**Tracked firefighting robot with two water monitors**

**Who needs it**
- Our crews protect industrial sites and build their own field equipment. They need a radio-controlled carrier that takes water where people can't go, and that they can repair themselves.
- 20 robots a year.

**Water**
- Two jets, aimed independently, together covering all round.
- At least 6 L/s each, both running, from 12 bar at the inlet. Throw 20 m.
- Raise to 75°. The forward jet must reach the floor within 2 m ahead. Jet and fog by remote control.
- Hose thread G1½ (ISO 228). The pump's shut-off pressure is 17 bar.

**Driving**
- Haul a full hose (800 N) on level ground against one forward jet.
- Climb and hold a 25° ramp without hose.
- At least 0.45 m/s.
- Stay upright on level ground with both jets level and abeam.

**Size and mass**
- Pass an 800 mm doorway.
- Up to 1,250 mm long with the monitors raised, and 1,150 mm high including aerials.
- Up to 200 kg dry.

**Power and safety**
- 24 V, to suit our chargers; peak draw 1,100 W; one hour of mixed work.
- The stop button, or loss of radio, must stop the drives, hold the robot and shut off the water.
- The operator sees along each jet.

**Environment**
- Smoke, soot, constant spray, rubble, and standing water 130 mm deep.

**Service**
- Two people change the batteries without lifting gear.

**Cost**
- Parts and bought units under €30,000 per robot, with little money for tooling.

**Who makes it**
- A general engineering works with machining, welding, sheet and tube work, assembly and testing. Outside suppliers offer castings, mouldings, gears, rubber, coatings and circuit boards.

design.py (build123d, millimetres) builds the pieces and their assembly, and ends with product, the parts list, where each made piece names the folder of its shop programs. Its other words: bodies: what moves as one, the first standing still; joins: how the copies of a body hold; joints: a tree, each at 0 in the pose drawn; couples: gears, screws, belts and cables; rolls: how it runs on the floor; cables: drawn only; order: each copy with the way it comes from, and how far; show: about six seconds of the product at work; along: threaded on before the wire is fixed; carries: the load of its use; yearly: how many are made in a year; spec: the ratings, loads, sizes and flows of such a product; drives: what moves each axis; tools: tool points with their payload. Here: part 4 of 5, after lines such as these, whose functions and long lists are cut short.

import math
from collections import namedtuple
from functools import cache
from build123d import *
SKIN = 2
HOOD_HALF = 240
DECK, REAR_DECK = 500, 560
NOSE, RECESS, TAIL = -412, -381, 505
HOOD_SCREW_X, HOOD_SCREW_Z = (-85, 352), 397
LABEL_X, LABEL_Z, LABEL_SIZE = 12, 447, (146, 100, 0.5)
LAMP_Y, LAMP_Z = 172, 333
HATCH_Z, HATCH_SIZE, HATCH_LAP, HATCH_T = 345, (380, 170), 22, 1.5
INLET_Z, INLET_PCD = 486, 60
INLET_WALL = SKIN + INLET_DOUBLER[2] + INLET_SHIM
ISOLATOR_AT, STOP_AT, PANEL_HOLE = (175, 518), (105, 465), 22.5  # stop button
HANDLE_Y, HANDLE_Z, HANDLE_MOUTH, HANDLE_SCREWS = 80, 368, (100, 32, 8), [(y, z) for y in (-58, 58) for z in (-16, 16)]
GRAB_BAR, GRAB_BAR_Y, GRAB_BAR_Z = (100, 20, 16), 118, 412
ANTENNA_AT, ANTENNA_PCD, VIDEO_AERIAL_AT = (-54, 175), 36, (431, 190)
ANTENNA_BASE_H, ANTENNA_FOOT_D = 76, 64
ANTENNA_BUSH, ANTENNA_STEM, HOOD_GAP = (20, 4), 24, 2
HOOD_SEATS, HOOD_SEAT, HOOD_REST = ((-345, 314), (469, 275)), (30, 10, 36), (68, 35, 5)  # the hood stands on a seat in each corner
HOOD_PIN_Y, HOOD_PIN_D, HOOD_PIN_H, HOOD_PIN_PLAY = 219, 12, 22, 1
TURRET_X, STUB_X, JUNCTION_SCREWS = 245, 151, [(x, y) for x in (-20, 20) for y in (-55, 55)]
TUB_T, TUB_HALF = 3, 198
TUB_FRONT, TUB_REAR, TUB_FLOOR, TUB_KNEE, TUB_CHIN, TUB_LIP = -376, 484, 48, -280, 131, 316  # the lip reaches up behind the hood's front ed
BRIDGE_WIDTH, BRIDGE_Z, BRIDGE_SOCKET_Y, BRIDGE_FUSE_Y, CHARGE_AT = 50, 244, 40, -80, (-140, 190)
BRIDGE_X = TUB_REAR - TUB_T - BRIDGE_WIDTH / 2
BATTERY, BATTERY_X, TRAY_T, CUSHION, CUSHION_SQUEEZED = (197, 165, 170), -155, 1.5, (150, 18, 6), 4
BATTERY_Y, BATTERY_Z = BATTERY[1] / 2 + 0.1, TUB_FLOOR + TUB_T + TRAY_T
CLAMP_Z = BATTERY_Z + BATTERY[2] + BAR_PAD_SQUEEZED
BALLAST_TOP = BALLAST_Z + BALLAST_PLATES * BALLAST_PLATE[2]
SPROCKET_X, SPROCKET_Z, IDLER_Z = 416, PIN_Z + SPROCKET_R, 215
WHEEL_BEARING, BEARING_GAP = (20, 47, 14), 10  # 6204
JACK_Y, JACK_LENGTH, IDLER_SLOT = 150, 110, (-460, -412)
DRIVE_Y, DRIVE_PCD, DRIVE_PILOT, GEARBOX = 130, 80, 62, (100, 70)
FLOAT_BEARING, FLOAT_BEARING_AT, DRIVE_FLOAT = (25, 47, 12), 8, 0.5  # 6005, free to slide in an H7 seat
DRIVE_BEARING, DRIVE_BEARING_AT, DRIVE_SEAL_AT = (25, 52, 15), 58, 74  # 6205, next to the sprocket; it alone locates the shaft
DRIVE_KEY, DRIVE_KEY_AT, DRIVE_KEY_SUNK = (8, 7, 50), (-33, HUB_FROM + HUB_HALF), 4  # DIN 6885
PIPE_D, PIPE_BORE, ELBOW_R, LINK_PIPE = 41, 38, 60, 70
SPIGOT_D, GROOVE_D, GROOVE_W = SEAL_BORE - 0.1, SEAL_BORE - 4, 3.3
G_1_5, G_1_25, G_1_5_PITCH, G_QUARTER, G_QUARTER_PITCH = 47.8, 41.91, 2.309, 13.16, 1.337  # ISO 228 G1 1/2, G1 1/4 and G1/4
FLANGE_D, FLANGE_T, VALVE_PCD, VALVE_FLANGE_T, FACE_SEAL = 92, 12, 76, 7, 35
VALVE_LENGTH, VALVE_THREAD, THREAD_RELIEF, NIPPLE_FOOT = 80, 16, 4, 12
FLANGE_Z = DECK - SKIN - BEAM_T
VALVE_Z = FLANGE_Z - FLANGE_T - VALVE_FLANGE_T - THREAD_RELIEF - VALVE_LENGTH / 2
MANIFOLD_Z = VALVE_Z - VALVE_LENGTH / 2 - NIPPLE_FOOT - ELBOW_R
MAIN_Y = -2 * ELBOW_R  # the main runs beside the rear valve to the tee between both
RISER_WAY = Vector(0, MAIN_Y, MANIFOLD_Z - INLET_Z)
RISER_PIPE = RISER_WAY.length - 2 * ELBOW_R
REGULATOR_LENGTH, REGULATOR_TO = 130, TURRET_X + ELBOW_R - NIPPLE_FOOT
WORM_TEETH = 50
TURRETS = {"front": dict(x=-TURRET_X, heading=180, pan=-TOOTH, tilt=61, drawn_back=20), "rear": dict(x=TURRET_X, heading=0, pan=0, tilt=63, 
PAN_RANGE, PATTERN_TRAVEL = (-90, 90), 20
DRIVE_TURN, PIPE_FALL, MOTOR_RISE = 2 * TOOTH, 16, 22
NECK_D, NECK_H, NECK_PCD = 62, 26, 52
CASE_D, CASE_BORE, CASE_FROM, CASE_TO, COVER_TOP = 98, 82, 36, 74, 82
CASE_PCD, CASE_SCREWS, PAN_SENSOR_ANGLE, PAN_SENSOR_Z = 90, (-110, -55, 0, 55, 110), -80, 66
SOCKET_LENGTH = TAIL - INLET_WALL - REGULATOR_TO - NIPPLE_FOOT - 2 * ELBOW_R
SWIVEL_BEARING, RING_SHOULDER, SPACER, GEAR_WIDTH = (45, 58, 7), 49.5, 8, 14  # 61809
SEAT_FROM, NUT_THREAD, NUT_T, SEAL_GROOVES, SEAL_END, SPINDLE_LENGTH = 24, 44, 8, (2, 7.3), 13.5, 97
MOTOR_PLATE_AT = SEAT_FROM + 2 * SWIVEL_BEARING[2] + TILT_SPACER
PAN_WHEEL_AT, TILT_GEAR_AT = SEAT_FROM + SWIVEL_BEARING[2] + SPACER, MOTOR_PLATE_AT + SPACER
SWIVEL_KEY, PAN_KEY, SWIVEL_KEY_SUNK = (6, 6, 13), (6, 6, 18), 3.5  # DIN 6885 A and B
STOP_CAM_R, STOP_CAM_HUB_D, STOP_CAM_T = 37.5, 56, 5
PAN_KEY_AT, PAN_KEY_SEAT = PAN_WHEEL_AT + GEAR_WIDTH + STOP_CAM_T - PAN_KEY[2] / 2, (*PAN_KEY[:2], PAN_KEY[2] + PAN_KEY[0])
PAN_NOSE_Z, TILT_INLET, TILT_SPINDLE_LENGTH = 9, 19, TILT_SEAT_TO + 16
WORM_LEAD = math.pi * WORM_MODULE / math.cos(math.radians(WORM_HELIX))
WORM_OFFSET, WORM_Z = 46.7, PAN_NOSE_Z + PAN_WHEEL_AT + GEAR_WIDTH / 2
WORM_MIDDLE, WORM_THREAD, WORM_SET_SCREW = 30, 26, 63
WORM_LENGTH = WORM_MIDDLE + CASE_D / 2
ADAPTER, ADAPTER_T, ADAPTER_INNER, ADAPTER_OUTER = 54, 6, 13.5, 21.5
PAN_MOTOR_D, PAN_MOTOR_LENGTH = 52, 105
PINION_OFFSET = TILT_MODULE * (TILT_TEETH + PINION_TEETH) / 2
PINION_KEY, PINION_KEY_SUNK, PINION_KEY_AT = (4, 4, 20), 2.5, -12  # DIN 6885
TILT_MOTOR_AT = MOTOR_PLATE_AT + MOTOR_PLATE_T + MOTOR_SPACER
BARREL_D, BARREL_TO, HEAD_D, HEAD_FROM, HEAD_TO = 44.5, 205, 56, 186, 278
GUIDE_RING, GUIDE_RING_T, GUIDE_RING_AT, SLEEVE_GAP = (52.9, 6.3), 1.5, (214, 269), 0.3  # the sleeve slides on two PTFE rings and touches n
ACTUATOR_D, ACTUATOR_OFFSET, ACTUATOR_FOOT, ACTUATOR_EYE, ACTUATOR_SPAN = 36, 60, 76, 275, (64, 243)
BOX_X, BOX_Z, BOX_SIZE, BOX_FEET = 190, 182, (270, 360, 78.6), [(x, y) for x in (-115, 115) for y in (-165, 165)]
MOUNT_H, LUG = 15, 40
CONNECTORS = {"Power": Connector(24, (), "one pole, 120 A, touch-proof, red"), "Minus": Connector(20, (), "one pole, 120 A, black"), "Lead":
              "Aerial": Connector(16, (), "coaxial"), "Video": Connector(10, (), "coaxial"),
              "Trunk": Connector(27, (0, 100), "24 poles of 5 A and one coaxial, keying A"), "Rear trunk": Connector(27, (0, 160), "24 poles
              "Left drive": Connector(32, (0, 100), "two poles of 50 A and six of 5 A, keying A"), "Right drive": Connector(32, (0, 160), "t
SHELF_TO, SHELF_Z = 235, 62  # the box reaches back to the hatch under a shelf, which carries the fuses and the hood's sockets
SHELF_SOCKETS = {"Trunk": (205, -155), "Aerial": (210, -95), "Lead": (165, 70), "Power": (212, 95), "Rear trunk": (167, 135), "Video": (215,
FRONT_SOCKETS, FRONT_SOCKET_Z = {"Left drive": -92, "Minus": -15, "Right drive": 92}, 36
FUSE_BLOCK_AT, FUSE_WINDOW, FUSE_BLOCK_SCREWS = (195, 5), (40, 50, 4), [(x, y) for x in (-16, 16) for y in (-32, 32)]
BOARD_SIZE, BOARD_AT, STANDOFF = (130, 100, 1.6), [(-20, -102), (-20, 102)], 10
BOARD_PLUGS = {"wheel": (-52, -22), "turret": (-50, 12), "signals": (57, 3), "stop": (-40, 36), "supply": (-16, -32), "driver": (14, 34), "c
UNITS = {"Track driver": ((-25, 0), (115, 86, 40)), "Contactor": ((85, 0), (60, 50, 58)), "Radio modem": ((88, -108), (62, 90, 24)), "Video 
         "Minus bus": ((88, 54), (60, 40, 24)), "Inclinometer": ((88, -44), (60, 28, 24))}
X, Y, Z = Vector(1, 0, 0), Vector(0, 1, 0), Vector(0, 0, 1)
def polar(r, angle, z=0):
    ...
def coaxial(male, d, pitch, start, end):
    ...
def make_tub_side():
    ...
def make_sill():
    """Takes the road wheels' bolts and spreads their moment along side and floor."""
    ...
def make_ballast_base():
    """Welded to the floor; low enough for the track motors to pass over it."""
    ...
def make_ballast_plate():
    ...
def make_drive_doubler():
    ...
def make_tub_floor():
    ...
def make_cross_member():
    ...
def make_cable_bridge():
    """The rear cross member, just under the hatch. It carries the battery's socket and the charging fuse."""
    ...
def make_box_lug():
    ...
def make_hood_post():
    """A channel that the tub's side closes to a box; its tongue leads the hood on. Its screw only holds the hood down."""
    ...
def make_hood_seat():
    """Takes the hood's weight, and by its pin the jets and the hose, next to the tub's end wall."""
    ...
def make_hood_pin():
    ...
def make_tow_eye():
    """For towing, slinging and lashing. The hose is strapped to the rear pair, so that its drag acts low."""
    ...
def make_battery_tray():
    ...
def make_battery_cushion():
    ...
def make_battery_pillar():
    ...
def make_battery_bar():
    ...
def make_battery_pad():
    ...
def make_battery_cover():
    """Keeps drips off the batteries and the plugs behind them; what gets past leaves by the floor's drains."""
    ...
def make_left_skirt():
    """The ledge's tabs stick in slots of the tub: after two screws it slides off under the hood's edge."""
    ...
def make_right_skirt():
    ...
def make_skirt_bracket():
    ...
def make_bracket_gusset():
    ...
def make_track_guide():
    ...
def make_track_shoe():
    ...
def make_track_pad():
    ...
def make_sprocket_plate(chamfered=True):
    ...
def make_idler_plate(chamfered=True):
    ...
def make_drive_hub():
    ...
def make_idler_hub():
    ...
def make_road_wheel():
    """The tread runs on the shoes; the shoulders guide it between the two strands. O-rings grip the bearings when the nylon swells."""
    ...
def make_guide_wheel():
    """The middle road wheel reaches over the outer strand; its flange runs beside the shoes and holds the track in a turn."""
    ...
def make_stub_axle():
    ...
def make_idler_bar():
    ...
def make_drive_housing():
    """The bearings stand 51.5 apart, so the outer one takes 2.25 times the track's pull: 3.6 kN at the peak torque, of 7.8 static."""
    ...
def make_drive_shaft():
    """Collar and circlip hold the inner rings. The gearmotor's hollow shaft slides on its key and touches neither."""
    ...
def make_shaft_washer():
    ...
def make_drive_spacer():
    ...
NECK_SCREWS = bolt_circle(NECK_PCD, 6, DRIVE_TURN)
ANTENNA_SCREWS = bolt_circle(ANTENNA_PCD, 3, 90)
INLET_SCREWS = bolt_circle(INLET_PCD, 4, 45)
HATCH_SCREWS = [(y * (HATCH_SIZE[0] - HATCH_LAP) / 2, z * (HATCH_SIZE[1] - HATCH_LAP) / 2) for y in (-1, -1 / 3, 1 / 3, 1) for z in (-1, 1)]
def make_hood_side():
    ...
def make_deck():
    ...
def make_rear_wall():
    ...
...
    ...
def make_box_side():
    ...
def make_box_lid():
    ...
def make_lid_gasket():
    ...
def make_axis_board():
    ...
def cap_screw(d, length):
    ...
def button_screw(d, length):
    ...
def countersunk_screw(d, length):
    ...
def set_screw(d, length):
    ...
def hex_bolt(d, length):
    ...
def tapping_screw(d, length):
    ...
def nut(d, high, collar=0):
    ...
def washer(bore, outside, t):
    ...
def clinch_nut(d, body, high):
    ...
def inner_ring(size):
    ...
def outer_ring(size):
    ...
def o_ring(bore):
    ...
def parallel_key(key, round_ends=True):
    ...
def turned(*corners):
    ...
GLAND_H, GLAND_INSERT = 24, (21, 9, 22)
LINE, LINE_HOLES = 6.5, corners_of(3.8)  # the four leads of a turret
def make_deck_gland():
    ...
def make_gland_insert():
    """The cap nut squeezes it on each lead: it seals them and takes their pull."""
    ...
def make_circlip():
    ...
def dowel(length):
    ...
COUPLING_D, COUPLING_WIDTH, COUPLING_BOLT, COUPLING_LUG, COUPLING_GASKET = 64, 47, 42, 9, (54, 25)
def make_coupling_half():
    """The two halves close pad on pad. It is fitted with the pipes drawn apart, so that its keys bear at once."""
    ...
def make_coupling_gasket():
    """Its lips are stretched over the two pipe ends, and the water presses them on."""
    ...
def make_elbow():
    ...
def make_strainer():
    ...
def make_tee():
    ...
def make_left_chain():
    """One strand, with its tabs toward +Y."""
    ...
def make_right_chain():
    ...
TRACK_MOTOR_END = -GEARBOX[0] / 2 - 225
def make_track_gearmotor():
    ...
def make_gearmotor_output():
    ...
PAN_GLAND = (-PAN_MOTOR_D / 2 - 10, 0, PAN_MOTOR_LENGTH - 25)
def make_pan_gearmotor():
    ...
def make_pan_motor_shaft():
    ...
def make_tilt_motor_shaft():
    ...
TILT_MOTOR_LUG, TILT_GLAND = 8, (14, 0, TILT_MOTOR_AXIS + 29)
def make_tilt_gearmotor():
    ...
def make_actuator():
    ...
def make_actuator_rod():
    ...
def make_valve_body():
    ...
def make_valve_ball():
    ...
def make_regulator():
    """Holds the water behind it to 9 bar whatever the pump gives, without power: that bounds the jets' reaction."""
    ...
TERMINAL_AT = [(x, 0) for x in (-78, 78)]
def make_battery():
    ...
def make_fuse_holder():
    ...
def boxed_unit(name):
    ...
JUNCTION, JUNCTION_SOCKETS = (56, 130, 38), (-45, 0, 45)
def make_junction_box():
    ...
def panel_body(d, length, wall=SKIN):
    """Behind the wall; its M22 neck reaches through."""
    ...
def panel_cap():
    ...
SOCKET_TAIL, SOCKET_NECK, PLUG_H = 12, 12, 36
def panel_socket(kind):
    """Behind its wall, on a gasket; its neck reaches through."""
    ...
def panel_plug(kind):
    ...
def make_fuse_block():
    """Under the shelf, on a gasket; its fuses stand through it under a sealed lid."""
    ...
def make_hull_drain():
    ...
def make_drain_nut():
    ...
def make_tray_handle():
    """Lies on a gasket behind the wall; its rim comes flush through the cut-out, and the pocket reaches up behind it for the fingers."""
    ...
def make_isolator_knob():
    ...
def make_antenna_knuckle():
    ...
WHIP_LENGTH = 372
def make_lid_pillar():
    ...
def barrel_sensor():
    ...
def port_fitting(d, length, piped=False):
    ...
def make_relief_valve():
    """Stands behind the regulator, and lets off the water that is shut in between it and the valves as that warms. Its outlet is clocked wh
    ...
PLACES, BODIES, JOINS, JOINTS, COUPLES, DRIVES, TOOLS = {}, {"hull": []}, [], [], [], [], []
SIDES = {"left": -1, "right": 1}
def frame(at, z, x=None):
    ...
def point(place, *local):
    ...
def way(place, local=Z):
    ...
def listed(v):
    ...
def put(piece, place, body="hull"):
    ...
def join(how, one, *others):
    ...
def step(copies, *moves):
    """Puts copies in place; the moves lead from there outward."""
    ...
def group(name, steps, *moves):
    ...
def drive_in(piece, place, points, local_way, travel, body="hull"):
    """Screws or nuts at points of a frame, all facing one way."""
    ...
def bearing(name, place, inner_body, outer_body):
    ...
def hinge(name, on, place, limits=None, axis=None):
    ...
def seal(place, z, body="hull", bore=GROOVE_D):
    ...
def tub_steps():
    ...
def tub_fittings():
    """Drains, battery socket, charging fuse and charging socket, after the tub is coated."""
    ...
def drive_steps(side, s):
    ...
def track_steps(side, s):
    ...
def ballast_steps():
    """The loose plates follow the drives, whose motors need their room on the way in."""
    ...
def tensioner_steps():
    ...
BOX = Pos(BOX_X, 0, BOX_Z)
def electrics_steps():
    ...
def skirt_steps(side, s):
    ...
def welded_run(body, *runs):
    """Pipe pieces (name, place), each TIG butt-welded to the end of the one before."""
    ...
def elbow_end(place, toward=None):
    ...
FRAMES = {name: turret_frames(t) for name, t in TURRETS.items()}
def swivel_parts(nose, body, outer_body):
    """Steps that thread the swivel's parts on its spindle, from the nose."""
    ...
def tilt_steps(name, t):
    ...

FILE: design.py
def turret_steps(name, t):
    f, body, worm_body = FRAMES[name], f"{name} pan", f"{name} worm"
    base, axis, nose = f["base"], f["worm"], f["pan"] * Pos(0, 0, PAN_NOSE_Z)
    part, wheel_place, out = swivel_parts(nose, body, "hull"), nose * Pos(0, 0, PAN_WHEEL_AT), way(axis)
    run, bench = welded_run(body, ("Pan spindle", nose), ("Elbow", f["rise"]), ("Link pipe", f["link"]), ("Elbow", f["loop"]), ("Elbow", f["back"]), ("Tilt housing", f["motor"]))
    wheel, pedestal, cover = put("Worm wheel", wheel_place, body), put("Pedestal", base), put("Case cover", base)
    lip, pin, cam_at = put("V-ring", f["pan"] * Pos(0, 0, COVER_TOP), body), put("Dowel 8x20", base * Pos(PAN_STOP_AT - Z * PAN_STOP_LENGTH)), PAN_WHEEL_AT + GEAR_WIDTH
    upper = bearing("61809", base * Pos(0, 0, PAN_BEARING_AT[1]), body, "hull")
    join("press", run[0], lip)
    join("press", cover, pin, upper[1])
    bench += [part["on"](lip, COVER_TOP), *group(f"{name} cover", [step(cover), step(upper, -Z * 20), step(pin, Z * 25)], -Z * 100), part["ring"](cam_at + STOP_CAM_T, "Cam spacer"),
              part["key"](PAN_KEY_AT, "Key 6x6x18"), part["ring"](cam_at, "Stop cam"), part["on"](wheel, cam_at), part["ring"](SEAT_FROM + SWIVEL_BEARING[2]), part["race"](SEAT_FROM), *part["close"]()]

    far, near = bearing("6000", axis, worm_body, "hull"), bearing("6902", axis * Pos(0, 0, WORM_LENGTH - WORM_BEARINGS[1][2]), worm_body, "hull")
    face = axis * Pos(0, 0, WORM_LENGTH + ADAPTER_T)
    worm, unit = put("Worm", axis, worm_body), [put("Pan gearmotor", face), put("Pan motor shaft", face, worm_body)]
    hinge(body, "hull", f["pan"] * Pos(0, 0, WORM_Z), [end - t["pan"] for end in PAN_RANGE])
    hinge(worm_body, "hull", axis * Pos(0, 0, WORM_MIDDLE))
    COUPLES.append({"follows": worm_body, "drive": body, "ratio": -WORM_TEETH, "between": [worm, wheel]})
    DRIVES.append({"joint": body, "by": unit, "rated": 35, "peak": 45, "speed": 14, "brake": True})
    return [step(pedestal), step(put("Gear case", base), Z * 40), drive_in("Screw M4x20", base, [p + Z * NECK_H for p in CASE_SCREW_AT], -Z, 50), step(far, out * 100), *group(f"{name} pipework", bench, Z * 100),
            *[step(put("Screw M4x16", base * Pos(p + Z * COVER_TOP)), Z * 18, way(base, Y) * math.copysign(220, p.Y)) for p in CASE_SCREW_AT],  # the pipework is turned aside for each
            {**step(worm, out * 100), "lead": WORM_LEAD, "at": listed(axis.position)}, step(near, out * 25),
            step(put("Motor adapter", axis * Pos(0, 0, WORM_LENGTH)), out * 25), drive_in("Countersunk screw M4x14", face, corners_of(ADAPTER_INNER), Z, 30), step(unit, out * 50),
            drive_in("Screw M4x10", face, [(x, y, 4) for x, y in corners_of(ADAPTER_OUTER)], Z, 130), drive_in("Set screw M5x6", axis, [(-9, 0, WORM_SET_SCREW)], -X, 40, worm_body),
            drive_in("Grease plug", axis, [(-WORM_HOUSE, 0, WORM_SET_SCREW)], -X, 25), drive_in("Home sensor", base, [polar(STOP_CAM_R + 1, PAN_SENSOR_ANGLE, PAN_SENSOR_Z)], polar(1, PAN_SENSOR_ANGLE), 40),
            *tilt_steps(name, t)]


REAR = frame((TAIL, 0, 0), X, Y)
INLET = REAR * Pos(0, INLET_Z, 0)
SOCKET = INLET * Pos(0, 0, -INLET_WALL)


def screwed(steps, place):
    """The last step is screwed along a pipe thread, whole turns and all."""
    return [*steps[:-1], {**steps[-1], "lead": G_1_5_PITCH, "at": listed(place.position)}]


def branch_steps(name):
    """Nipple, elbow and stub stay below the valve's actuator, so the valve screws on at the bench; it and its flange are clocked while the sealant is wet."""
    x = TURRETS[name]["x"]
    valve, flange, down = Pos(x, 0, VALVE_Z), Pos(x, 0, FLANGE_Z - FLANGE_T), frame((x, 0, MANIFOLD_Z + ELBOW_R), -Z, X * -x)
    _, bench = welded_run("hull", ("Valve nipple", valve * Pos(0, 0, -VALVE_LENGTH / 2)), ("Elbow", down), ("Grooved stub", elbow_end(down, Z)))
    unit = [put("Valve body", valve), put("Valve ball", valve, f"{name} valve")]
    hinge(f"{name} valve", "hull", valve, (0, 90), Y)
    DRIVES.append({"joint": f"{name} valve", "by": unit, "rated": 10, "peak": 15, "speed": 18})
    return [*screwed([*bench, step(unit, Z * 20)], valve), step(put("Valve flange", flange), Z * 60), step(put(f"O-ring {FACE_SEAL}", flange * Pos(0, 0, -FACE_SEAL_DEPTH / 2)), Z * 50)]


def coupling_steps(name):
    """With its coupling and the four screws of its flange undone, a branch comes out with its valve."""
    out = X * math.copysign(1, TURRETS[name]["x"])
    place = frame(out * TURRET_X / 2 + Z * MANIFOLD_Z, X, Y)
    gasket, halves = put("Coupling gasket", place), [put("Coupling half", place * Rot(0, 0, turn)) for turn in (0, 180)]
    bolts = lambda side: [(s * COUPLING_BOLT, side * COUPLING_LUG, 0) for s in (-1, 1)]
    return [{"put": [gasket], "in_place": "opened"}, *group(f"{name} branch", branch_steps(name), out * 40), step(halves[0], Z * 50), step(halves[1], -Z * 50),
            drive_in("Screw M8x30", place, bolts(1), Y, 50), drive_in("Nut M8", place, bolts(-1), -Y, 15)]


def manifold_steps():
    fall = frame(point(SOCKET, 0, 0, -SOCKET_LENGTH), -X, RISER_WAY)
    riser, regulator = elbow_end(fall, -X), frame((REGULATOR_TO - REGULATOR_LENGTH / 2, MAIN_Y, MANIFOLD_Z), X, Y)
    ends = [frame(point(regulator, 0, 0, s * REGULATOR_LENGTH / 2), X * -s) for s in (1, -1)]
    _, feed = welded_run("hull", ("Inlet socket", SOCKET), ("Elbow", fall), ("Riser pipe", riser), ("Elbow", riser * Pos(0, 0, RISER_PIPE)), ("Regulator nipple", ends[0]))

    main = frame((ELBOW_R, MAIN_Y, MANIFOLD_Z), X, Y)
    (_, line, _, tee), middle = welded_run("hull", ("Regulator nipple", ends[1]), ("Main pipe", main), ("Elbow", frame(main.position, -X, Y)), ("Tee", frame((0, 0, MANIFOLD_Z), -Y, X)))
    middle[1], middle[3] = step(line, -X * 40), step(tee, Y * 40)
    for s in (-1, 1):
        stub = put("Grooved stub", frame((s * ELBOW_R, 0, MANIFOLD_Z), X * s))
        join("weld", tee, stub)
        middle.append(step(stub, X * s * 40))
    ports = {piece: main * frame(out * DRAIN_BOSS_FROM + Z * at, out, Z) for piece, (out, at) in MAIN_PORTS.items()}
    for port in ports.values():
        boss = put("Drain boss", port)
        join("weld", line, boss)
        middle.append(step(boss, way(port) * 30))
    middle += [drive_in(piece, port, [(0, 0, DRAIN_BOSS_LENGTH)], Z, 20) for piece, port in ports.items()]

    steps = [*feed, *screwed([step(put("Regulator", regulator), -X * 20)], regulator), *screwed(group("main", middle, -X * 20), regulator),
             *[s for name in TURRETS for s in coupling_steps(name)]]
    for piece, valve, moves in (("Drain pipe", "Drain valve-1", (DRAIN_WAY * 12, -Z * 80)), ("Relief pipe", "Relief valve-1", (-Y * 60,))):
        waste = put(piece, Location())
        join("crimp", valve, waste)
        steps.append(step(waste, *moves))
    return steps


def hood_steps():
    deck, wall = put("Deck", Location()), put("Rear wall", Pos(TAIL, 0, 0))
    beams = [put("Turret beam", Pos(t["x"], 0, DECK - SKIN)) for t in TURRETS.values()]
    sides = {s: put("Hood side", Pos(0, s * (HOOD_HALF - SKIN / 2) - SKIN / 2, 0)) for s in (-1, 1)}
    doubler = put("Inlet doubler", INLET * Pos(0, 0, -SKIN))
    join("weld", deck, wall, *beams, *sides.values())  # TIG, ground flush outside
    join("weld", doubler, wall, deck)
    for side in sides.values():
        join("weld", side, wall, *beams)
    hatch = REAR * Pos(0, HATCH_Z, 0)
    nuts = [put("Clinch nut M5", hatch * frame((y, z, -SKIN), -Z)) for y, z in HATCH_SCREWS]
    label = put("Name plate", frame((LABEL_X, -HOOD_HALF, LABEL_Z), -Y, X))
    join("press", wall, *nuts)
    join("glue", sides[-1], label)
    steps = [step(deck), step(beams, -Z * 260), step(wall, X * 40), step(doubler, -X * 20, -Z * 330), *[step(side, Y * s * 40) for s, side in sides.items()], step(nuts, -X * 10, -Z * 220), step(label, -Y * 20)]
    for (x, z), end in zip(HOOD_SEATS, (deck, wall)):
        for s, side in sides.items():
            rest = put("Hood rest", Pos(x, s * HOOD_PIN_Y, z) * Rot(0, 0, 90 - 90 * s))
            join("weld", rest, side, end)
            steps.append(step(rest, -Z * 100))
    for s in sides:
        bar, pocket = put("Grab bar", frame((TAIL - SKIN - GRAB_BAR[1] / 2, s * GRAB_BAR_Y - GRAB_BAR[0] / 2, GRAB_BAR_Z), Y)), frame((RECESS, s * HANDLE_Y, HANDLE_Z), -X, -Y)
        join("weld", wall, bar)
        steps += [step(bar, -X * 30, -Z * 220), step(put("Tray handle", pocket), X * 15, -Z * 130), drive_in("Button screw M4x8", pocket, HANDLE_SCREWS, Z, 60)]

    for name, t in TURRETS.items():
        flange, stub = Pos(t["x"], 0, FLANGE_Z), Pos(math.copysign(STUB_X, t["x"]), 0, DECK)
        steps += [step(put("Junction box", stub * Pos(0, 0, -SKIN)), -Z * 300), drive_in("Button screw M4x8", stub, JUNCTION_SCREWS, Z, 90), step(put("Cable stub", stub), Z * 90),
                  step([put(piece, stub * Pos(0, 0, STUB_H)) for piece in ("Deck gland", "Gland insert")], Z * 90),
                  step(put("Deck flange", flange), -Z * 300), seal(flange, DECK_FLANGE_SEAL),  # the ring goes on above the deck, clear of the cut edges
                  *group(f"{name} turret", turret_steps(name, t), Z * 100),
                  drive_in("Screw M5x20", flange, [p + Z * (COUNTERBORE - FLANGE_T) for p in NECK_SCREWS], -Z, 300)]
    steps += [*group("manifold", manifold_steps(), -Z * 320),
              *[drive_in("Screw M6x16", Pos(t["x"], 0, FLANGE_Z - FLANGE_T - VALVE_FLANGE_T), VALVE_SCREWS, -Z, 280) for t in TURRETS.values()], step(put("Inlet shim", SOCKET), -Z * 80, Y * 20, -Z * 220),
              step(put("Strainer", SOCKET * Pos(0, 0, STRAINER_SEAT)), X * 100), *group("inlet", [step(put("Inlet", INLET)), seal(INLET, INLET_SEAL)], X * 40),
              drive_in("Screw M5x25", INLET, [p + Z * INLET_FLANGE_T for p in INLET_SCREWS], Z, 60)]

    for inside, outside, (y, z) in (("Isolator", "Isolator knob", ISOLATOR_AT), ("Stop switch", "Stop button", STOP_AT)):
        steps += [step(put(inside, REAR * Pos(y, z, 0)), -X * 35, -Z * 330), step(put(outside, REAR * Pos(y, z, 0)), X * 80)]
    foot, aerial = Pos(*ANTENNA_AT, DECK), Pos(*VIDEO_AERIAL_AT, REAR_DECK)
    knuckle = foot * Pos(0, 0, ANTENNA_BASE_H)
    lamps = [(RECESS, s * LAMP_Y, LAMP_Z) for s in (-1, 1)]
    return [*steps, drive_in("Headlamp", Location(), lamps, -X, 60), step([put("Thin nut M16", frame(Vector(p) + X * SKIN, X, Y)) for p in lamps], X * 25, -Z * 130),
            step(put("Antenna base", foot), Z * 450), drive_in("Screw M5x12", foot, [p - Z * SKIN for p in ANTENNA_SCREWS], -Z, 300),
            step([put("Antenna knuckle", knuckle), put("Antenna whip", knuckle)], Z * 400), step(put("Video aerial", aerial), Z * 80), drive_in("Nut M8", aerial, [(0, 0, -SKIN)], -Z, 20)]


ROAD_WHEELS = []
# Screws, set screws, swivel nuts, grease plugs and the home and limit sensors are set with medium threadlocker; port and pipe threads, the gear case's joints, the cable stubs and the threads through box and camera with sealant.
# So are the drive housings and all screws through the tub's sides: it wades 150 deep.
ORDER = [*tub_steps(), *tub_fittings(), *[s for side in SIDES.items() for s in drive_steps(*side)], *ballast_steps(), *tensioner_steps(), *[s for side in SIDES.items() for s in track_steps(*side)],
         *electrics_steps(), *group("hood", hood_steps(), Z * 250),
         *[drive_in("Button screw M6x10", Location(), [(x, s * HOOD_HALF, HOOD_SCREW_Z) for x in HOOD_SCREW_X], Y * s, 110) for s in SIDES.values()],
         *[s for side in SIDES.items() for s in skirt_steps(*side)], step(put("Rear hatch", REAR * Pos(0, HATCH_Z, 0)), X * 70), drive_in("Button screw M5x8", REAR, [(y, HATCH_Z + z, HATCH_T) for y, z in HATCH_SCREWS], Z, 70)]


# ---------------------------------------------------------------- wiring

def cable(d, finish, *corners, on=("hull",), bend=None):
    """A run through corners, each rounded to the bend radius or as far as the legs allow. The last bodies named carry the last corners."""
    corners, through = [Vector(c) for c in corners], []
    bodies = [on[0]] * (len(corners) - len(on)) + list(on)
    legs = [b - a for a, b in zip(corners, corners[1:])]
    slopes = [0, *[math.tan(math.radians(a.get_angle(b)) / 2) for a, b in zip(legs, legs[1:])], 0]
    widest = [leg.length / (a + b) if a + b > 1e-6 else math.inf for leg, a, b in zip(legs, slopes, slopes[1:])]
    for k, corner in enumerate(corners):
        run = slopes[k] and slopes[k] * min(bend or 3.5 * d, *widest[k - 1:k + 1])
        for leg, side in ((legs[max(k - 1, 0)], -1), (legs[min(k, len(legs) - 1)], 1)):
            at = corner + leg.normalized() * side * run
            if not through or (at - Vector(through[-1][1])).length > 1.5:
                through.append([bodies[k], listed(at), listed(leg.normalized())])
    return {"d": d, "finish": finish, "through": through}


POWER, MOTOR, TRUNK, FEED, SINGLE, LEAD, JUMPER, COAX = 9, 15, 13, 7, 5.5, 5, 4, 3  # 25 mm2, the drives' and turrets' hybrid cables, 3 x 1.5, 6 mm2, and thin leads
PLUS, MINUS, GREY, PINK = "red rubber", "black rubber", "grey plastic", "#d9b3c6 plastic"
BOARD_TOP, SOCKET_Z = STANDOFF + BOARD_SIZE[2], DECK - SKIN - JUNCTION[2] - 14
POLE_Z = BATTERY_Z + BATTERY[2] + 6


def plug(board, name, rise=0):
    """Points in the electronics box are measured from the middle of its feet."""
    return Vector(BOARD_AT[board][0] + BOARD_PLUGS[name][0], BOARD_AT[board][1] + BOARD_PLUGS[name][1], BOARD_TOP + rise)


def terminal(name, y, rise=0):
    """On top of a unit's terminal strip."""
    (x0, y0), (length, _, high) = UNITS[name]
    return Vector(x0 + 11 - length / 2, y0 + y, SKIN + high + rise)


def down_on(end, z):
    return [(end.X, end.Y, z), end]


def over(start, end, z):
    """Up from one terminal, across at a height and down on another."""
    return [*down_on(start, z)[::-1], *down_on(end, z)]


def under_shelf(kind, z, dx=0, dy=0):
    """Down from the tail of a socket."""
    x, y = SHELF_SOCKETS[kind]
    return down_on(Vector(x + dx, y + dy, SHELF_Z - SKIN - SOCKET_TAIL), z)[::-1]


def hood_lead(kind, z):
    """Down on a plug of the shelf."""
    return down_on(point(BOX, *SHELF_SOCKETS[kind], SHELF_Z + PLUG_H), z)


def box_cables():
    run = lambda d, finish, *corners, bend=None: cable(d, finish, *[point(BOX, c) for c in corners], bend=bend or 3.1 * d)
    tail, strip_face = SKIN + SOCKET_TAIL - BOX_SIZE[0] / 2, lambda name, y, rise=-5: terminal(name, y, rise) - X * 7
    fuse_x, fuse_y, fuse_z = FUSE_BLOCK_AT[0] - FUSE_WINDOW[0] / 2 - 5, FUSE_BLOCK_AT[1], SHELF_Z - SKIN - 11
    back = lambda name, y, z=10: Vector(UNITS[name][0][0] + UNITS[name][1][0] / 2, UNITS[name][0][1] + y, z)
    minus_y = FRONT_SOCKETS["Minus"]
    runs = [
        run(POWER, PLUS, *under_shelf("Power", 16), (165, 14, 16), back("Contactor", 14, 16)),
        run(POWER, PLUS, strip_face("Contactor", 10), (-20, 10, 55), terminal("Track driver", 10, 4)),
        run(POWER, MINUS, (tail, minus_y, FRONT_SOCKET_Z), strip_face("Track driver", minus_y, -6)),
        run(SINGLE, MINUS, *over(terminal("Track driver", minus_y), terminal("Minus bus", -8), 72)),
        run(LEAD, PLUS, *under_shelf("Power", 22, 8, 2), (210, 20, 22), (210, 20, fuse_z - 9)),  # the fuse block's feed from before the contactor
        run(SINGLE, PLUS, back("Contactor", -8, 40), (140, -8, 40), (155, 0, fuse_z), (fuse_x, 0, fuse_z)),  # and from behind it
        run(LEAD, GREY, *under_shelf("Lead", 30), (135, 70, 30), (100, 84, 66), (50, 84, 66), (0, 20, 66), *down_on(plug(0, "stop"), 66)),
        run(COAX, MINUS, *under_shelf("Aerial", 10), back("Radio modem", 13)),
        run(COAX, MINUS, *under_shelf("Video", 10), (150, 146, 10), back("Video transmitter", 28)),
        run(COAX, MINUS, *under_shelf("Trunk", 10, 8), (226, -100, 8), (226, 60, 8), (140, 93, 10), back("Video transmitter", -25)),
        run(COAX, MINUS, *under_shelf("Rear trunk", 10, 5, -7), (140, 108, 10), back("Video transmitter", -10)),
        run(JUMPER, GREY, *over(plug(0, "coil"), terminal("Contactor", -12), 76)),
        run(JUMPER, GREY, *over(plug(0, "radio"), terminal("Radio modem", -15), 42)),
        run(COAX, GREY, *over(plug(1, "radio") + Y * 3, terminal("Video transmitter", -26), 38)),
        run(COAX, GREY, *down_on(plug(1, "radio") - Y * 3, 36)[::-1], (44, -44, 42), *down_on(terminal("Inclinometer", 0), 42)),
        run(JUMPER, GREY, *over(plug(0, "link"), plug(1, "link"), 77)),
    ]
    for board, (side, s) in enumerate(SIDES.items()):
        trunk, y = ("Trunk", "Rear trunk")[board], FRONT_SOCKETS[f"{side.capitalize()} drive"]
        x_trunk, y_trunk = SHELF_SOCKETS[trunk]
        runs += [
            *[run(SINGLE, finish, (tail, y - s * 6, z), (tail + 14, y - s * 6, z), (tail + 23, s * 31, z), strip_face("Track driver", s * 31, z - SKIN - 40)) for finish, z in ((PLUS, 40.5), (MINUS, 35))],
            run(LEAD, GREY, (tail, y + s * 6, FRONT_SOCKET_Z), (-100, y + s * 6, FRONT_SOCKET_Z), *down_on(plug(board, "wheel"), 46)),
            run(FEED, GREY, *under_shelf(trunk, 24, -4, -s * 2), (x_trunk - 40, y_trunk - s * 2, 24), (105, s * 128, 52), *down_on(plug(board, "signals", 12), 52)),
            run(FEED, GREY, *under_shelf(trunk, 20, 0, s * 7), (x_trunk - 40, y_trunk + s * 7, 20), (100, s * 148, 56), (0, s * 148, 56), *down_on(plug(board, "turret", 12), 56)),
            run(FEED, PLUS, (fuse_x, fuse_y + s * 28, fuse_z), (150, fuse_y + s * 28, fuse_z), (120, s * 34, 50), (40, s * 34, 50), *down_on(plug(board, "supply", 11) + X * 3, 50)),
            run(JUMPER, MINUS, *over(terminal("Minus bus", 10 + s * 6), plug(board, "supply", 11) - X * 8, 62)),
            run(JUMPER, GREY, *over(plug(board, "driver"), terminal("Track driver", s * 23), 60)),
        ]
    return runs


def hull_cables():
    front, rear = (BATTERY_X + x for x, _ in TERMINAL_AT)
    fuse_z, over_ballast, motor_y, tail_z = CLAMP_Z + 22, BALLAST_TOP + 5, DRIVE_Y - GEARBOX[1] / 2 - 3, BRIDGE_Z - TUB_T - SOCKET_TAIL
    switch_x, (switch_y, switch_z), (charge_y, charge_z), (stop_y, stop_z) = TAIL - SKIN - 46, ISOLATOR_AT, CHARGE_AT, STOP_AT
    socket = lambda s, k, z=SOCKET_Z: (s * STUB_X, JUNCTION_SOCKETS[k], z)
    plug_x, plug_z, minus_y, charge_x = BOX_X - BOX_SIZE[0] / 2 - PLUG_H, BOX_Z + FRONT_SOCKET_Z, FRONT_SOCKETS["Minus"], TUB_REAR - TUB_T - 30
    lamp_x, lamp_in, gauge = RECESS + 14, RECESS + 60, Vector(ELBOW_R + GAUGE_AT, MAIN_Y, MANIFOLD_Z + DRAIN_BOSS_FROM + DRAIN_BOSS_LENGTH + 52)
    runs = [
        cable(POWER, MINUS, (front - 8, -BATTERY_Y, POLE_Z), (front - 75, -BATTERY_Y, POLE_Z), (front - 75, BATTERY_Y, POLE_Z), (front - 8, BATTERY_Y, POLE_Z)),
        cable(POWER, PLUS, (rear - 8, BATTERY_Y, POLE_Z), (BATTERY_X - 30, BATTERY_Y, POLE_Z + 2), (BATTERY_X - 30, 17, fuse_z)),
        cable(POWER, PLUS, (BATTERY_X + 42, 0, fuse_z), (-85, 0, fuse_z), (-15, BRIDGE_SOCKET_Y, POLE_Z + 6), (-15, BRIDGE_SOCKET_Y, over_ballast), (BRIDGE_X, BRIDGE_SOCKET_Y, over_ballast), (BRIDGE_X, BRIDGE_SOCKET_Y, tail_z)),
        cable(POWER, MINUS, (rear + 6, 5 - BATTERY_Y, POLE_Z), (-15, minus_y, plug_z + 6), (plug_x, minus_y, plug_z)),
        cable(JUMPER, PLUS, (BRIDGE_X, BRIDGE_SOCKET_Y - 12, tail_z + 4), (BRIDGE_X, BRIDGE_FUSE_Y + 15, tail_z)),
        cable(JUMPER, PLUS, (BRIDGE_X, BRIDGE_FUSE_Y, tail_z - 12), (BRIDGE_X, BRIDGE_FUSE_Y, charge_z), (charge_x - 20, charge_y + 40, charge_z), (charge_x - 20, charge_y + 5, charge_z), (charge_x, charge_y + 5, charge_z)),
        cable(JUMPER, MINUS, (charge_x, charge_y - 5, charge_z - 5), (435, charge_y - 5, charge_z - 5), (420, charge_y - 5, 172), (0, charge_y, 172), (-35, charge_y, POLE_Z), (rear, -BATTERY_Y - 8, POLE_Z)),
        # The hood's leads end on plugs just inside the hatch; they are drawn there before the hood is lifted
        cable(POWER, PLUS, (switch_x, switch_y - 12, switch_z), (420, switch_y - 12, switch_z), (430, 140, 390), *down_on(Vector(BRIDGE_X, BRIDGE_SOCKET_Y, BRIDGE_Z + PLUG_H), 340)),
        cable(POWER, PLUS, (switch_x, switch_y + 12, switch_z), (390, switch_y + 12, switch_z), (385, 175, 400), *hood_lead("Power", 345)),
        cable(LEAD, GREY, (TAIL - SKIN - 42, stop_y, stop_z), (420, stop_y, stop_z), *hood_lead("Lead", 400)),
        cable(TRUNK, GREY, socket(-1, 1), socket(-1, 1, 385), (-110, -175, 370), (300, -180, 345), *hood_lead("Trunk", 345)),
        cable(TRUNK, GREY, socket(1, 1), socket(1, 1, 390), (60, 60, 385), (90, 185, 360), *hood_lead("Rear trunk", 345)),
        cable(LEAD, MINUS, (*ANTENNA_AT, DECK + ANTENNA_BASE_H - ANTENNA_STEM), (*ANTENNA_AT, 450), (0, -190, 440), (405, -190, 420), *hood_lead("Aerial", 350)),
        cable(LEAD, MINUS, (*VIDEO_AERIAL_AT, REAR_DECK - 12), (*VIDEO_AERIAL_AT, 540), (425, 215, 510), (425, 215, 390), *hood_lead("Video", 325)),
        cable(LEAD, GREY, socket(-1, 0), socket(-1, 0, 410), (-280, -LAMP_Y, LAMP_Z - 3), (lamp_x, -LAMP_Y, LAMP_Z - 3)),
        cable(LEAD, GREY, (lamp_x, -LAMP_Y, LAMP_Z + 3), (lamp_in, -LAMP_Y, LAMP_Z + 3), (lamp_in, LAMP_Y, LAMP_Z), (lamp_x, LAMP_Y, LAMP_Z)),
        cable(LEAD, GREY, socket(1, 0), socket(1, 0, 410), (90, -65, 410), (90, -90, 455), *down_on(gauge, 455)),
    ]
    for side, s in SIDES.items():
        y = FRONT_SOCKETS[f"{side.capitalize()} drive"]
        runs += [cable(MOTOR, MINUS, (plug_x, y, plug_z), (plug_x - 49, y, plug_z), (plug_x - 49, s * motor_y, SPROCKET_Z), (SPROCKET_X + TRACK_MOTOR_END, s * motor_y, SPROCKET_Z)),
                 cable(LEAD, GREY, socket(s, 2), socket(s, 2, 378), (s * TURRET_X, 95, 378), (s * TURRET_X, 95, VALVE_Z - 30))]
    return runs


# The free loops over the deck: ahead of the pan axis, to the left of it, and above the deck.
# Each has a sealed plug at its unit; its bare end goes through its own hole of the deck gland to the junction box's terminals, and leaves that hole straight.
LOOPS = {
    "front": dict(actuator=[105, (-70, 60, 145), (0, 120, 104), (85, 135, 108)], camera=[88, (-55, 120, 104), (75, 170, 66), (64, 85, 160)], motor=[118, (-62, 45, 152), (0, 105, 160)]),
    "rear": dict(actuator=[62, (-155, 15, 125), (-120, 45, 200), (-40, 90, 168), (75, 115, 125)], camera=[70, (-140, 22, 112), (-102, 50, 165), (-45, 80, 98), (70, 85, 125)],
                 motor=[62, (-156, 7, 128), (-120, 38, 200), (-15, 100, 170)]),
}
CAMERA_LEAD = [(-12, -58, -32), (-15, -27, -32), (0, 0, -32), (0, 0, CAMERA_TAIL)]  # it hugs the barrel's elbow, clear of the tilt gearmotor when the barrel is raised

def turret_cables(name):
    f, pan, tilt = FRAMES[name], f"{name} pan", f"{name} tilt"
    deck = f["base"] * Rot(0, 0, -DRIVE_TURN)
    pan_motor, tilt_motor = f["worm"] * Pos(0, 0, WORM_LENGTH + ADAPTER_T), f["motor"] * Pos(PINION_OFFSET, 0, TILT_MOTOR_AT)

    def loop(hole, rise, *corners):
        x, y = LINE_HOLES[hole][0] + STUB_X - TURRET_X, LINE_HOLES[hole][1]
        return [point(deck, c) for c in ((x, y, -SKIN - 14), (x, y, STUB_H + GLAND_H + 2), (x, y, rise), *corners)]

    ram, pan_gland, tilt_gland = Vector(ACTUATOR_OFFSET, 0, ACTUATOR_SPAN[0]), Vector(PAN_GLAND), Vector(TILT_GLAND)
    pan_sensor, tilt_sensor = lambda r, z=0: point(f["base"], polar(STOP_CAM_R + 41 + r, PAN_SENSOR_ANGLE, PAN_SENSOR_Z + z)), TILT_SENSOR_AT + Z * (TILT_GEAR_AT - 41.5)
    return [
        cable(LINE, PINK, *loop(1, *LOOPS[name]["actuator"]), point(f["barrel"], ram - Z * 35), point(f["barrel"], ram), on=("hull", tilt, tilt), bend=60),
        cable(LINE, PINK, *loop(3, *LOOPS[name]["camera"]), *[point(f["camera"], c) for c in CAMERA_LEAD], on=("hull", *[tilt] * len(CAMERA_LEAD)), bend=60),
        cable(LINE, PINK, *loop(0, *LOOPS[name]["motor"]), point(tilt_motor, tilt_gland + Z * 40), point(tilt_motor, tilt_gland), on=("hull", pan, pan), bend=60),
        cable(LINE, PINK, *loop(2, 92, (-92, -70, 96)), point(pan_motor, pan_gland - X * 40), point(pan_motor, pan_gland), bend=60),
        cable(3, MINUS, pan_sensor(0), pan_sensor(14), point(f["base"], 5, -110, WORM_Z), point(pan_motor, PAN_MOTOR_D / 2, 0, 55), bend=12),
        cable(3, MINUS, point(f["motor"], tilt_sensor), point(f["motor"], tilt_sensor - Z * 14), point(f["motor"], -38, -38, 25), point(f["motor"], 0, -54, 30), point(f["motor"], 35, -50, MOTOR_PLATE_AT + 4),
              point(tilt_motor, -8, -52, 20), point(tilt_motor, -8, -30, 20), on=(pan,), bend=12),
    ]


CABLES = [*box_cables(), *hull_cables(), *[run for name in TURRETS for run in turret_cables(name)]]


def copies(piece, shape):
    return [place * shape for place in PLACES[piece]]


if __name__ == "__main__":
    assembly = Compound(children=[
        *copies("Tub floor", make_tub_floor()),  # Tub floor
        *copies("Tub side", make_tub_side()),  # Tub side
        *copies("Sill", make_sill()),  # Sill
        *copies("Ballast base", make_ballast_base()),  # Ballast base
        *copies("Ballast plate", make_ballast_plate()),  # Ballast plate
        *copies("Drive doubler", make_drive_doubler()),  # Drive doubler
        *copies("Cross member", make_cross_member()),  # Cross member
        *copies("Cable bridge", make_cable_bridge()),  # Cable bridge
        *copies("Box lug", make_box_lug()),  # Box lug
        *copies("Hood post", make_hood_post()),  # Hood post
        *copies("Hood seat", make_hood_seat()),  # Hood seat
        *copies("Hood pin", make_hood_pin()),  # Hood pin
        *copies("Tow eye", make_tow_eye()),  # Tow eye
        *copies("Battery tray", make_battery_tray()),  # Battery tray
        *copies("Battery pillar", make_battery_pillar()),  # Battery pillar
        *copies("Battery bar", make_battery_bar()),  # Battery bar
        *copies("Battery pad", make_battery_pad()),  # Battery pad
        *copies("Battery cushion", make_battery_cushion()),  # Battery cushion
        *copies("Battery cover", make_battery_cover()),  # Battery cover
        *copies("Left skirt", make_left_skirt()),  # Left skirt
        *copies("Right skirt", make_right_skirt()),  # Right skirt
        *copies("Skirt bracket", make_skirt_bracket()),  # Skirt bracket
        *copies("Bracket gusset", make_bracket_gusset()),  # Bracket gusset
        *copies("Track guide", make_track_guide()),  # Track guide
        *copies("Track shoe", make_track_shoe()),  # Track shoe
        *copies("Track pad", make_track_pad()),  # Track pad
        *copies("Sprocket plate", make_sprocket_plate()),  # Sprocket plate
        *copies("Idler plate", make_idler_plate()),  # Idler plate
        *copies("Drive hub", make_drive_hub()),  # Drive hub
        *copies("Idler hub", make_idler_hub()),  # Idler hub
        *copies("Shaft washer", make_shaft_washer()),  # Shaft washer
        *copies("Road wheel", make_road_wheel()),  # Road wheel
        *copies("Guide wheel", make_guide_wheel()),  # Guide wheel
        *copies("Stub axle", make_stub_axle()),  # Stub axle
        *copies("Idler bar", make_idler_bar()),  # Idler bar
        *copies("Drive housing", make_drive_housing()),  # Drive housing
        *copies("Drive shaft", make_drive_shaft()),  # Drive shaft
        *copies("Drive spacer", make_drive_spacer()),  # Drive spacer
        *copies("Deck", make_deck()),  # Deck
        *copies("Hood side", make_hood_side()),  # Hood side
        *copies("Rear wall", make_rear_wall()),  # Rear wall
        *copies("Inlet doubler", make_inlet_doubler()),  # Inlet doubler
        *copies("Turret beam", make_turret_beam()),  # Turret beam
        *copies("Hood rest", make_hood_rest()),  # Hood rest
        *copies("Grab bar", make_grab_bar()),  # Grab bar
        *copies("Rear hatch", make_rear_hatch()),  # Rear hatch
        *copies("Name plate", make_name_plate()),  # Name plate
        *copies("Antenna base", make_antenna_base()),  # Antenna base
        *copies("Cable stub", make_cable_stub()),  # Cable stub
        *copies("Deck flange", make_deck_flange()),  # Deck flange
        *copies("Valve flange", make_valve_flange()),  # Valve flange
        *copies("Valve nipple", make_valve_nipple()),  # Valve nipple
        *copies("Regulator nipple", make_regulator_nipple()),  # Regulator nipple
        *copies("Grooved stub", make_grooved_stub()),  # Grooved stub
        *copies("Riser pipe", make_riser_pipe()),  # Riser pipe
        *copies("Link pipe", make_link_pipe()),  # Link pipe
        *copies("Main pipe", make_main_pipe()),  # Main pipe
        *copies("Drain boss", make_drain_boss()),  # Drain boss
        *copies("Inlet socket", make_inlet_socket()),  # Inlet socket
        *copies("Inlet shim", make_inlet_shim()),  # Inlet shim
        *copies("Relief pipe", make_relief_pipe()),  # Relief pipe
        *copies("Drain pipe", make_drain_pipe()),  # Drain pipe
        *copies("Inlet", make_inlet()),  # Inlet
        *copies("Pan spindle", make_pan_spindle()),  # Pan spindle
        *copies("Tilt spindle", make_tilt_spindle()),  # Tilt spindle
        *copies("Swivel spacer", make_swivel_spacer()),  # Swivel spacer
        *copies("Tilt spacer", make_tilt_spacer()),  # Tilt spacer
        *copies("Race spacer", make_race_spacer()),  # Race spacer
        *copies("Cam spacer", make_cam_spacer()),  # Cam spacer
        *copies("Stop cam", make_stop_cam()),  # Stop cam
        *copies("Swivel nut", make_swivel_nut()),  # Swivel nut
        *copies("Pedestal", make_pedestal()),  # Pedestal
        *copies("Gear case", make_gear_case()),  # Gear case
        *copies("Case cover", make_case_cover()),  # Case cover
        *copies("Worm wheel", make_worm_wheel()),  # Worm wheel
        *copies("Worm", make_worm()),  # Worm
        *copies("Motor adapter", make_motor_adapter()),  # Motor adapter
        *copies("Tilt housing", make_tilt_housing()),  # Tilt housing
        *copies("Motor plate", make_motor_plate()),  # Motor plate
        *copies("Motor spacer", make_motor_spacer()),  # Motor spacer
        *copies("Tilt gear", make_tilt_gear()),  # Tilt gear
        *copies("Rear tilt gear", make_rear_tilt_gear()),  # Rear tilt gear
        *copies("Tilt pinion", make_tilt_pinion()),  # Tilt pinion
        *copies("Encoder cap", make_encoder_cap()),  # Encoder cap
        *copies("Barrel", make_barrel()),  # Barrel
        *copies("Nozzle head", make_nozzle_head()),  # Nozzle head
        *copies("Pattern sleeve", make_pattern_sleeve()),  # Pattern sleeve
        *copies("Spider", make_spider()),  # Spider
        *copies("Baffle", make_baffle()),  # Baffle
        *copies("Nozzle gasket", make_nozzle_gasket()),  # Nozzle gasket
        *copies("Actuator post", make_actuator_post()),  # Actuator post
        *copies("Eye spacer", make_eye_spacer()),  # Eye spacer
        *copies("Camera arm", make_camera_arm()),  # Camera arm
        *copies("Camera shelf", make_camera_shelf()),  # Camera shelf
        *copies("Camera base", make_camera_base()),  # Camera base
        *copies("Camera tube", make_camera_tube()),  # Camera tube
        *copies("Camera bezel", make_camera_bezel()),  # Camera bezel
        *copies("Electronics box", make_electronics_box()),  # Electronics box
        *copies("Box side", make_box_side()),  # Box side
        *copies("Socket shelf", make_socket_shelf()),  # Socket shelf
        *copies("Box lid", make_box_lid()),  # Box lid
        *copies("Lid gasket", make_lid_gasket()),  # Lid gasket
        *copies("Axis board", make_axis_board()),  # Axis board
        *copies("Left chain", make_left_chain()),  # Left chain
        *copies("Right chain", make_right_chain()),  # Right chain
        *copies("Track gearmotor", make_track_gearmotor()),  # Track gearmotor
        *copies("Gearmotor output", make_gearmotor_output()),  # Gearmotor output
        *copies("Shaft seal", pipe(7, DRIVE_BEARING[1], 30)),  # Shaft seal
        *copies("Circlip 25", make_circlip()),  # Circlip 25
        *copies("Key 8x7", parallel_key(DRIVE_KEY)),  # Key 8x7
        *copies("Key 6x6", parallel_key(SWIVEL_KEY)),  # Key 6x6
        *copies("Key 6x6x18", parallel_key(PAN_KEY, round_ends=False)),  # Key 6x6x18
        *copies("Key 4x4", parallel_key(PINION_KEY)),  # Key 4x4
        *copies("Bearing 61809 inner", inner_ring(SWIVEL_BEARING)),  # Bearing 61809 inner
        *copies("Bearing 61809 outer", outer_ring(SWIVEL_BEARING)),  # Bearing 61809 outer
        *copies("O-ring 35", o_ring(FACE_SEAL)),  # O-ring 35
        *copies("O-ring 38", o_ring(GROOVE_D)),  # O-ring 38
        *copies("O-ring 42", o_ring(CAMERA_BORE - 4)),  # O-ring 42
        *copies("O-ring 47", o_ring(WHEEL_BEARING[1])),  # O-ring 47
        *copies("O-ring 52", o_ring(HEAD_D - 4)),  # O-ring 52
        *copies("V-ring", turned((48, 2), (54, 2), (58, 0), (59.5, 0), (55, 3), (59.5, 3), (58, 7), (48, 7))),  # V-ring
        *copies("Guide ring", pipe(GUIDE_RING[1], GUIDE_RING[0] + 2 * GUIDE_RING_T, GUIDE_RING[0])),  # Guide ring
        *copies("Coupling half", make_coupling_half()),  # Coupling half
        *copies("Coupling gasket", make_coupling_gasket()),  # Coupling gasket
        *copies("Elbow", make_elbow()),  # Elbow
        *copies("Tee", make_tee()),  # Tee
        *copies("Strainer", make_strainer()),  # Strainer
        *copies("Pan gearmotor", make_pan_gearmotor()),  # Pan gearmotor
        *copies("Pan motor shaft", make_pan_motor_shaft()),  # Pan motor shaft
        *copies("Tilt gearmotor", make_tilt_gearmotor()),  # Tilt gearmotor
        *copies("Tilt motor shaft", make_tilt_motor_shaft()),  # Tilt motor shaft
        *copies("Pattern actuator", make_actuator()),  # Pattern actuator
        *copies("Actuator rod", make_actuator_rod()),  # Actuator rod
        *copies("Limit sensor", barrel_sensor()),  # Limit sensor
        *copies("Home sensor", barrel_sensor()),  # Home sensor
        *copies("Camera", turned((0, CAMERA_TAIL - CAMERA_FOOT - CAMERA_SPIGOT), (10, CAMERA_TAIL - CAMERA_FOOT - CAMERA_SPIGOT), (10, -14), (12, -14), (12, 0), (40, 0, 1), (40, 120), (32, 124), (32, 164, 1), (0, 164))),  # Camera
        *copies("Camera window", turned((0, 0), (WINDOW[0], 0), WINDOW, (0, WINDOW[1]))),  # Camera window
        *copies("Valve body", make_valve_body()),  # Valve body
        *copies("Valve ball", make_valve_ball()),  # Valve ball
        *copies("Regulator", make_regulator()),  # Regulator
        *copies("Relief valve", make_relief_valve()),  # Relief valve
        *copies("Pressure transmitter", port_fitting(22, 52)),  # Pressure transmitter
        *copies("Drain valve", port_fitting(18, DRAIN_LENGTH, piped=True)),  # Drain valve
        *copies("Battery", make_battery()),  # Battery
        *copies("Fuse holder", make_fuse_holder()),  # Fuse holder
        *copies("Track driver", boxed_unit("Track driver")),  # Track driver
        *copies("Contactor", boxed_unit("Contactor")),  # Contactor
        *copies("Radio modem", boxed_unit("Radio modem")),  # Radio modem
        *copies("Video transmitter", boxed_unit("Video transmitter")),  # Video transmitter
        *copies("Fuse block", make_fuse_block()),  # Fuse block
        *copies("Minus bus", boxed_unit("Minus bus")),  # Minus bus
        *copies("Inclinometer", boxed_unit("Inclinometer")),  # Inclinometer
        *copies("Rubber mount", turned((0, -MOUNT_H - 6), (5, -MOUNT_H - 6), (5, -MOUNT_H), (16, -MOUNT_H), (16, 0), (5, 0), (5, 10), (0, 10))),  # Rubber mount
        *copies("Lid pillar", make_lid_pillar()),  # Lid pillar
        *copies("Power socket", panel_socket("Power")),  # Power socket
        *copies("Power plug", panel_plug("Power")),  # Power plug
        *copies("Trunk socket", panel_socket("Trunk")),  # Trunk socket
        *copies("Trunk plug", panel_plug("Trunk")),  # Trunk plug
        *copies("Lead socket", panel_socket("Lead")),  # Lead socket
        *copies("Lead plug", panel_plug("Lead")),  # Lead plug
        *copies("Aerial socket", panel_socket("Aerial")),  # Aerial socket
        *copies("Aerial plug", panel_plug("Aerial")),  # Aerial plug
        *copies("Video socket", panel_socket("Video")),  # Video socket
        *copies("Video plug", panel_plug("Video")),  # Video plug
        *copies("Rear trunk socket", panel_socket("Rear trunk")),  # Rear trunk socket
        *copies("Rear trunk plug", panel_plug("Rear trunk")),  # Rear trunk plug
        *copies("Minus socket", panel_socket("Minus")),  # Minus socket
        *copies("Minus plug", panel_plug("Minus")),  # Minus plug
        *copies("Left drive socket", panel_socket("Left drive")),  # Left drive socket
        *copies("Left drive plug", panel_plug("Left drive")),  # Left drive plug
        *copies("Right drive socket", panel_socket("Right drive")),  # Right drive socket
        *copies("Right drive plug", panel_plug("Right drive")),  # Right drive plug
        *copies("Junction box", make_junction_box()),  # Junction box
        *copies("Hull drain", make_hull_drain()),  # Hull drain
        *copies("Drain nut", make_drain_nut()),  # Drain nut
        *copies("Tray handle", make_tray_handle()),  # Tray handle
        *copies("Isolator", panel_body(54, 46)),  # Isolator
        *copies("Isolator knob", make_isolator_knob()),  # Isolator knob
        *copies("Stop switch", panel_body(34, 42)),  # Stop switch
        *copies("Stop button", turned((22, 0), (32, 0), (32, 12), (24, 12), (24, 16), (40, 16), (40, 23), (30, 27), (0, 27), (0, 8), (22, 8))),  # Stop button
        *copies("Charging socket", panel_body(30, 30, TUB_T)),  # Charging socket
        *copies("Socket cap", panel_cap()),  # Socket cap
        *copies("Charging fuse", panel_body(30, 24, TUB_T)),  # Charging fuse
        *copies("Fuse cap", panel_cap()),  # Fuse cap
        *copies("Headlamp", turned((0, -14), (16, -14), (16, 0), (38, 0, 4), (38, 31, 1), (33, 31), (33, 29), (0, 29))),  # Headlamp
        *copies("Antenna knuckle", make_antenna_knuckle()),  # Antenna knuckle
        *copies("Antenna whip", turned((0, 54), (12, 54), (12, 66), (17, 66), (17, 52 + WHIP_LENGTH), (20, 52 + WHIP_LENGTH), (20, 66 + WHIP_LENGTH, 2), (0, 66 + WHIP_LENGTH))),  # Antenna whip
        *copies("Video aerial", turned((0, -12), (8, -12), (8, 0), (14, 0), (14, 6), (10, 8), (10, 30), (14, 32), (14, 40, 2), (0, 40))),  # Video aerial
        *copies("Screw M4x10", cap_screw(4, 10)),  # Screw M4x10
        *copies("Screw M4x16", cap_screw(4, 16)),  # Screw M4x16
        *copies("Screw M4x20", cap_screw(4, 20)),  # Screw M4x20
        *copies("Screw M5x8", cap_screw(5, 8)),  # Screw M5x8
        *copies("Screw M5x10", cap_screw(5, 10)),  # Screw M5x10
        *copies("Screw M5x12", cap_screw(5, 12)),  # Screw M5x12
        *copies("Screw M5x20", cap_screw(5, 20)),  # Screw M5x20
        *copies("Screw M5x25", cap_screw(5, 25)),  # Screw M5x25
        *copies("Screw M5x35", cap_screw(5, 35)),  # Screw M5x35
        *copies("Screw M5x40", cap_screw(5, 40)),  # Screw M5x40
        *copies("Screw M6x12", cap_screw(6, 12)),  # Screw M6x12
        *copies("Screw M6x16", cap_screw(6, 16)),  # Screw M6x16
        *copies("Screw M6x20", cap_screw(6, 20)),  # Screw M6x20
        *copies("Screw M6x40", cap_screw(6, 40)),  # Screw M6x40
        *copies("Screw M8x30", cap_screw(8, 30)),  # Screw M8x30
        *copies("Screw M8x90", cap_screw(8, 90)),  # Screw M8x90
        *copies("Screw M10x25", cap_screw(10, 25)),  # Screw M10x25
        *copies("Screw M12x110", cap_screw(12, 110)),  # Screw M12x110
        *copies("Button screw M3x6", button_screw(3, 6)),  # Button screw M3x6
        *copies("Button screw M3x8", button_screw(3, 8)),  # Button screw M3x8
        *copies("Button screw M4x8", button_screw(4, 8)),  # Button screw M4x8
        *copies("Button screw M5x8", button_screw(5, 8)),  # Button screw M5x8
        *copies("Button screw M5x10", button_screw(5, 10)),  # Button screw M5x10
        *copies("Button screw M5x16", button_screw(5, 16)),  # Button screw M5x16
        *copies("Button screw M6x10", button_screw(6, 10)),  # Button screw M6x10
        *copies("Countersunk screw M4x14", countersunk_screw(4, 14)),  # Countersunk screw M4x14
        *copies("Set screw M5x6", set_screw(5, 6)),  # Set screw M5x6
        *copies("Grease plug", set_screw(8, 8)),  # Grease plug
        *copies("Jack screw", hex_bolt(8, JACK_LENGTH)),  # Jack screw
        *copies("Tapping screw", tapping_screw(4.8, 19)),  # Tapping screw
        *copies("Nut M8", nut(8, 6.8)),  # Nut M8
        *copies("Thin nut M16", nut(16, 8)),  # Thin nut M16
        *copies("Lock nut M6", nut(6, 5.2, 1.8)),  # Lock nut M6
        *copies("Sealing washer M5", washer(5.3, 10, 1)),  # Sealing washer M5
        *copies("Washer M12", washer(13, 24, 2.5)),  # Washer M12
        *copies("Clinch nut M5", clinch_nut(5, 8.7, 2)),  # Clinch nut M5
        *copies("Clinch nut M6", clinch_nut(6, 11, 4)),  # Clinch nut M6
        *copies("Standoff", pipe(STANDOFF, 4.2, 3)),  # Standoff
        *copies("Deck gland", make_deck_gland()),  # Deck gland
        *copies("Gland insert", make_gland_insert()),  # Gland insert
        *copies("Dowel 8x12", dowel(TILT_STOP_LENGTH)),  # Dowel 8x12
        *copies("Dowel 8x20", dowel(PAN_STOP_LENGTH)),  # Dowel 8x20
        *copies("Magnet", turned((0, 0), (6, 0, 0.2), (6, 3, 0.2), (0, 3))),  # Magnet
        *copies("Bearing 6005 inner", inner_ring(FLOAT_BEARING)),  # Bearing 6005 inner
        *copies("Bearing 6005 outer", outer_ring(FLOAT_BEARING)),  # Bearing 6005 outer
        *copies("Bearing 6205 inner", inner_ring(DRIVE_BEARING)),  # Bearing 6205 inner
        *copies("Bearing 6205 outer", outer_ring(DRIVE_BEARING)),  # Bearing 6205 outer
        *copies("Bearing 6204 inner", inner_ring(WHEEL_BEARING)),  # Bearing 6204 inner
        *copies("Bearing 6204 outer", outer_ring(WHEEL_BEARING)),  # Bearing 6204 outer
        *copies("Bearing 6000 inner", inner_ring(WORM_BEARINGS[0])),  # Bearing 6000 inner
        *copies("Bearing 6000 outer", outer_ring(WORM_BEARINGS[0])),  # Bearing 6000 outer
        *copies("Bearing 6902 inner", inner_ring(WORM_BEARINGS[1])),  # Bearing 6902 inner
        *copies("Bearing 6902 outer", outer_ring(WORM_BEARINGS[1])),  # Bearing 6902 outer
    ])

STEEL, STAINLESS, SHEET, ALLOY, BRONZE = "mild steel S235", "stainless steel 304", "aluminium 5052-H32", "aluminium 6061-T6", "phosphor bronze"
RED, BLACK, DARK, ZINC, BRIGHT = "#d00a08 paint", "black paint", "black anodised aluminium", "zinc steel", "chrome"
TRACK_DRIVE = "geared DC motor 24 V 450 W, IP65, hypoid 75:1, hollow shaft 25, with 4 Nm spring brake and encoder"
PAN_DRIVE = "geared DC motor 24 V 50 W, 120 rpm, 2 Nm, IP65, with encoder"
TILT_DRIVE = "worm-geared DC motor 24 V 30 W, self-locking, 5 rpm, 10 Nm, IP65, with encoder"
ACTUATOR = "tubular linear actuator 24 V 12 W, 300 N, stroke 20, self-locking, with potentiometer"
VALVE = "ball valve DN32 PN25, G1 1/4 female both ends, with rotary actuator 24 V 10 W that shuts without power, and end switches"
SWIVEL_RACE = "stainless ball bearing 61809-2RS, 45 x 58 x 7"
COUPLING = "flexible grooved pipe coupling 1 1/4 inch, 35 bar, with EPDM gasket"
ISOLATOR, STOP, CHARGE = "battery isolator switch 150 A", "emergency stop button 22 mm, latching, 24 V 6 A", "charging socket 24 V 10 A, with cap"
ANTENNA = "whip antenna 2.4 GHz with folding knuckle and its own lead"
DECK_GLAND = "cable gland M25 x 1.5, IP68, with strain relief and an insert for four cables of 6.5"
HULL_DRAIN, CHARGE_FUSE = "non-return hull drain M16 with umbrella valve, gasket and slotted nut", "sealed panel fuse holder 22 mm with 15 A fuse"
PANEL_NECK, PANEL_RING = [coaxial(True, 22, 1, -SKIN, 7)], [coaxial(False, 22, 1, 0, 8)]
PORT_THREAD = [coaxial(True, G_QUARTER, G_QUARTER_PITCH, -8, 0)]


def made(folder, material, finish, **more):
    return {"folder": folder, "material": material, "finish": finish, **more}


def bought(name, material, finish, grams, **more):
    return {"bought": name, "material": material, "finish": finish, "grams": grams, **more}


def connector(kind, socket):
    d, _, contacts = CONNECTORS[kind]
    return bought(f"bulkhead connector M{d}, IP67, {contacts}", "PA6", "black plastic", 30 if d > 20 else 15,
                  threads=[coaxial(True, d, 1, 0, SOCKET_NECK) if socket else coaxial(False, d, 1, 0, SOCKET_NECK - 1)])


def stainless(name):
    return {"bought": name + " stainless", "material": "stainless steel", "finish": "stainless steel"}


product = {
    "name": "Tracked firefighting robot",
    "yearly": 20,
    # A bought unit of several materials is listed by one of them; foam is closed-cell EPDM; PC is the opal, UV-stable grade; all bearings are 2RS
    "pieces": {
        "Tub floor": made("tub_floor", STEEL, BLACK),
        "Tub side": made("tub_side", STEEL, BLACK),
        "Sill": made("sill", STEEL, BLACK),
        "Ballast base": made("ballast_base", STEEL, BLACK),
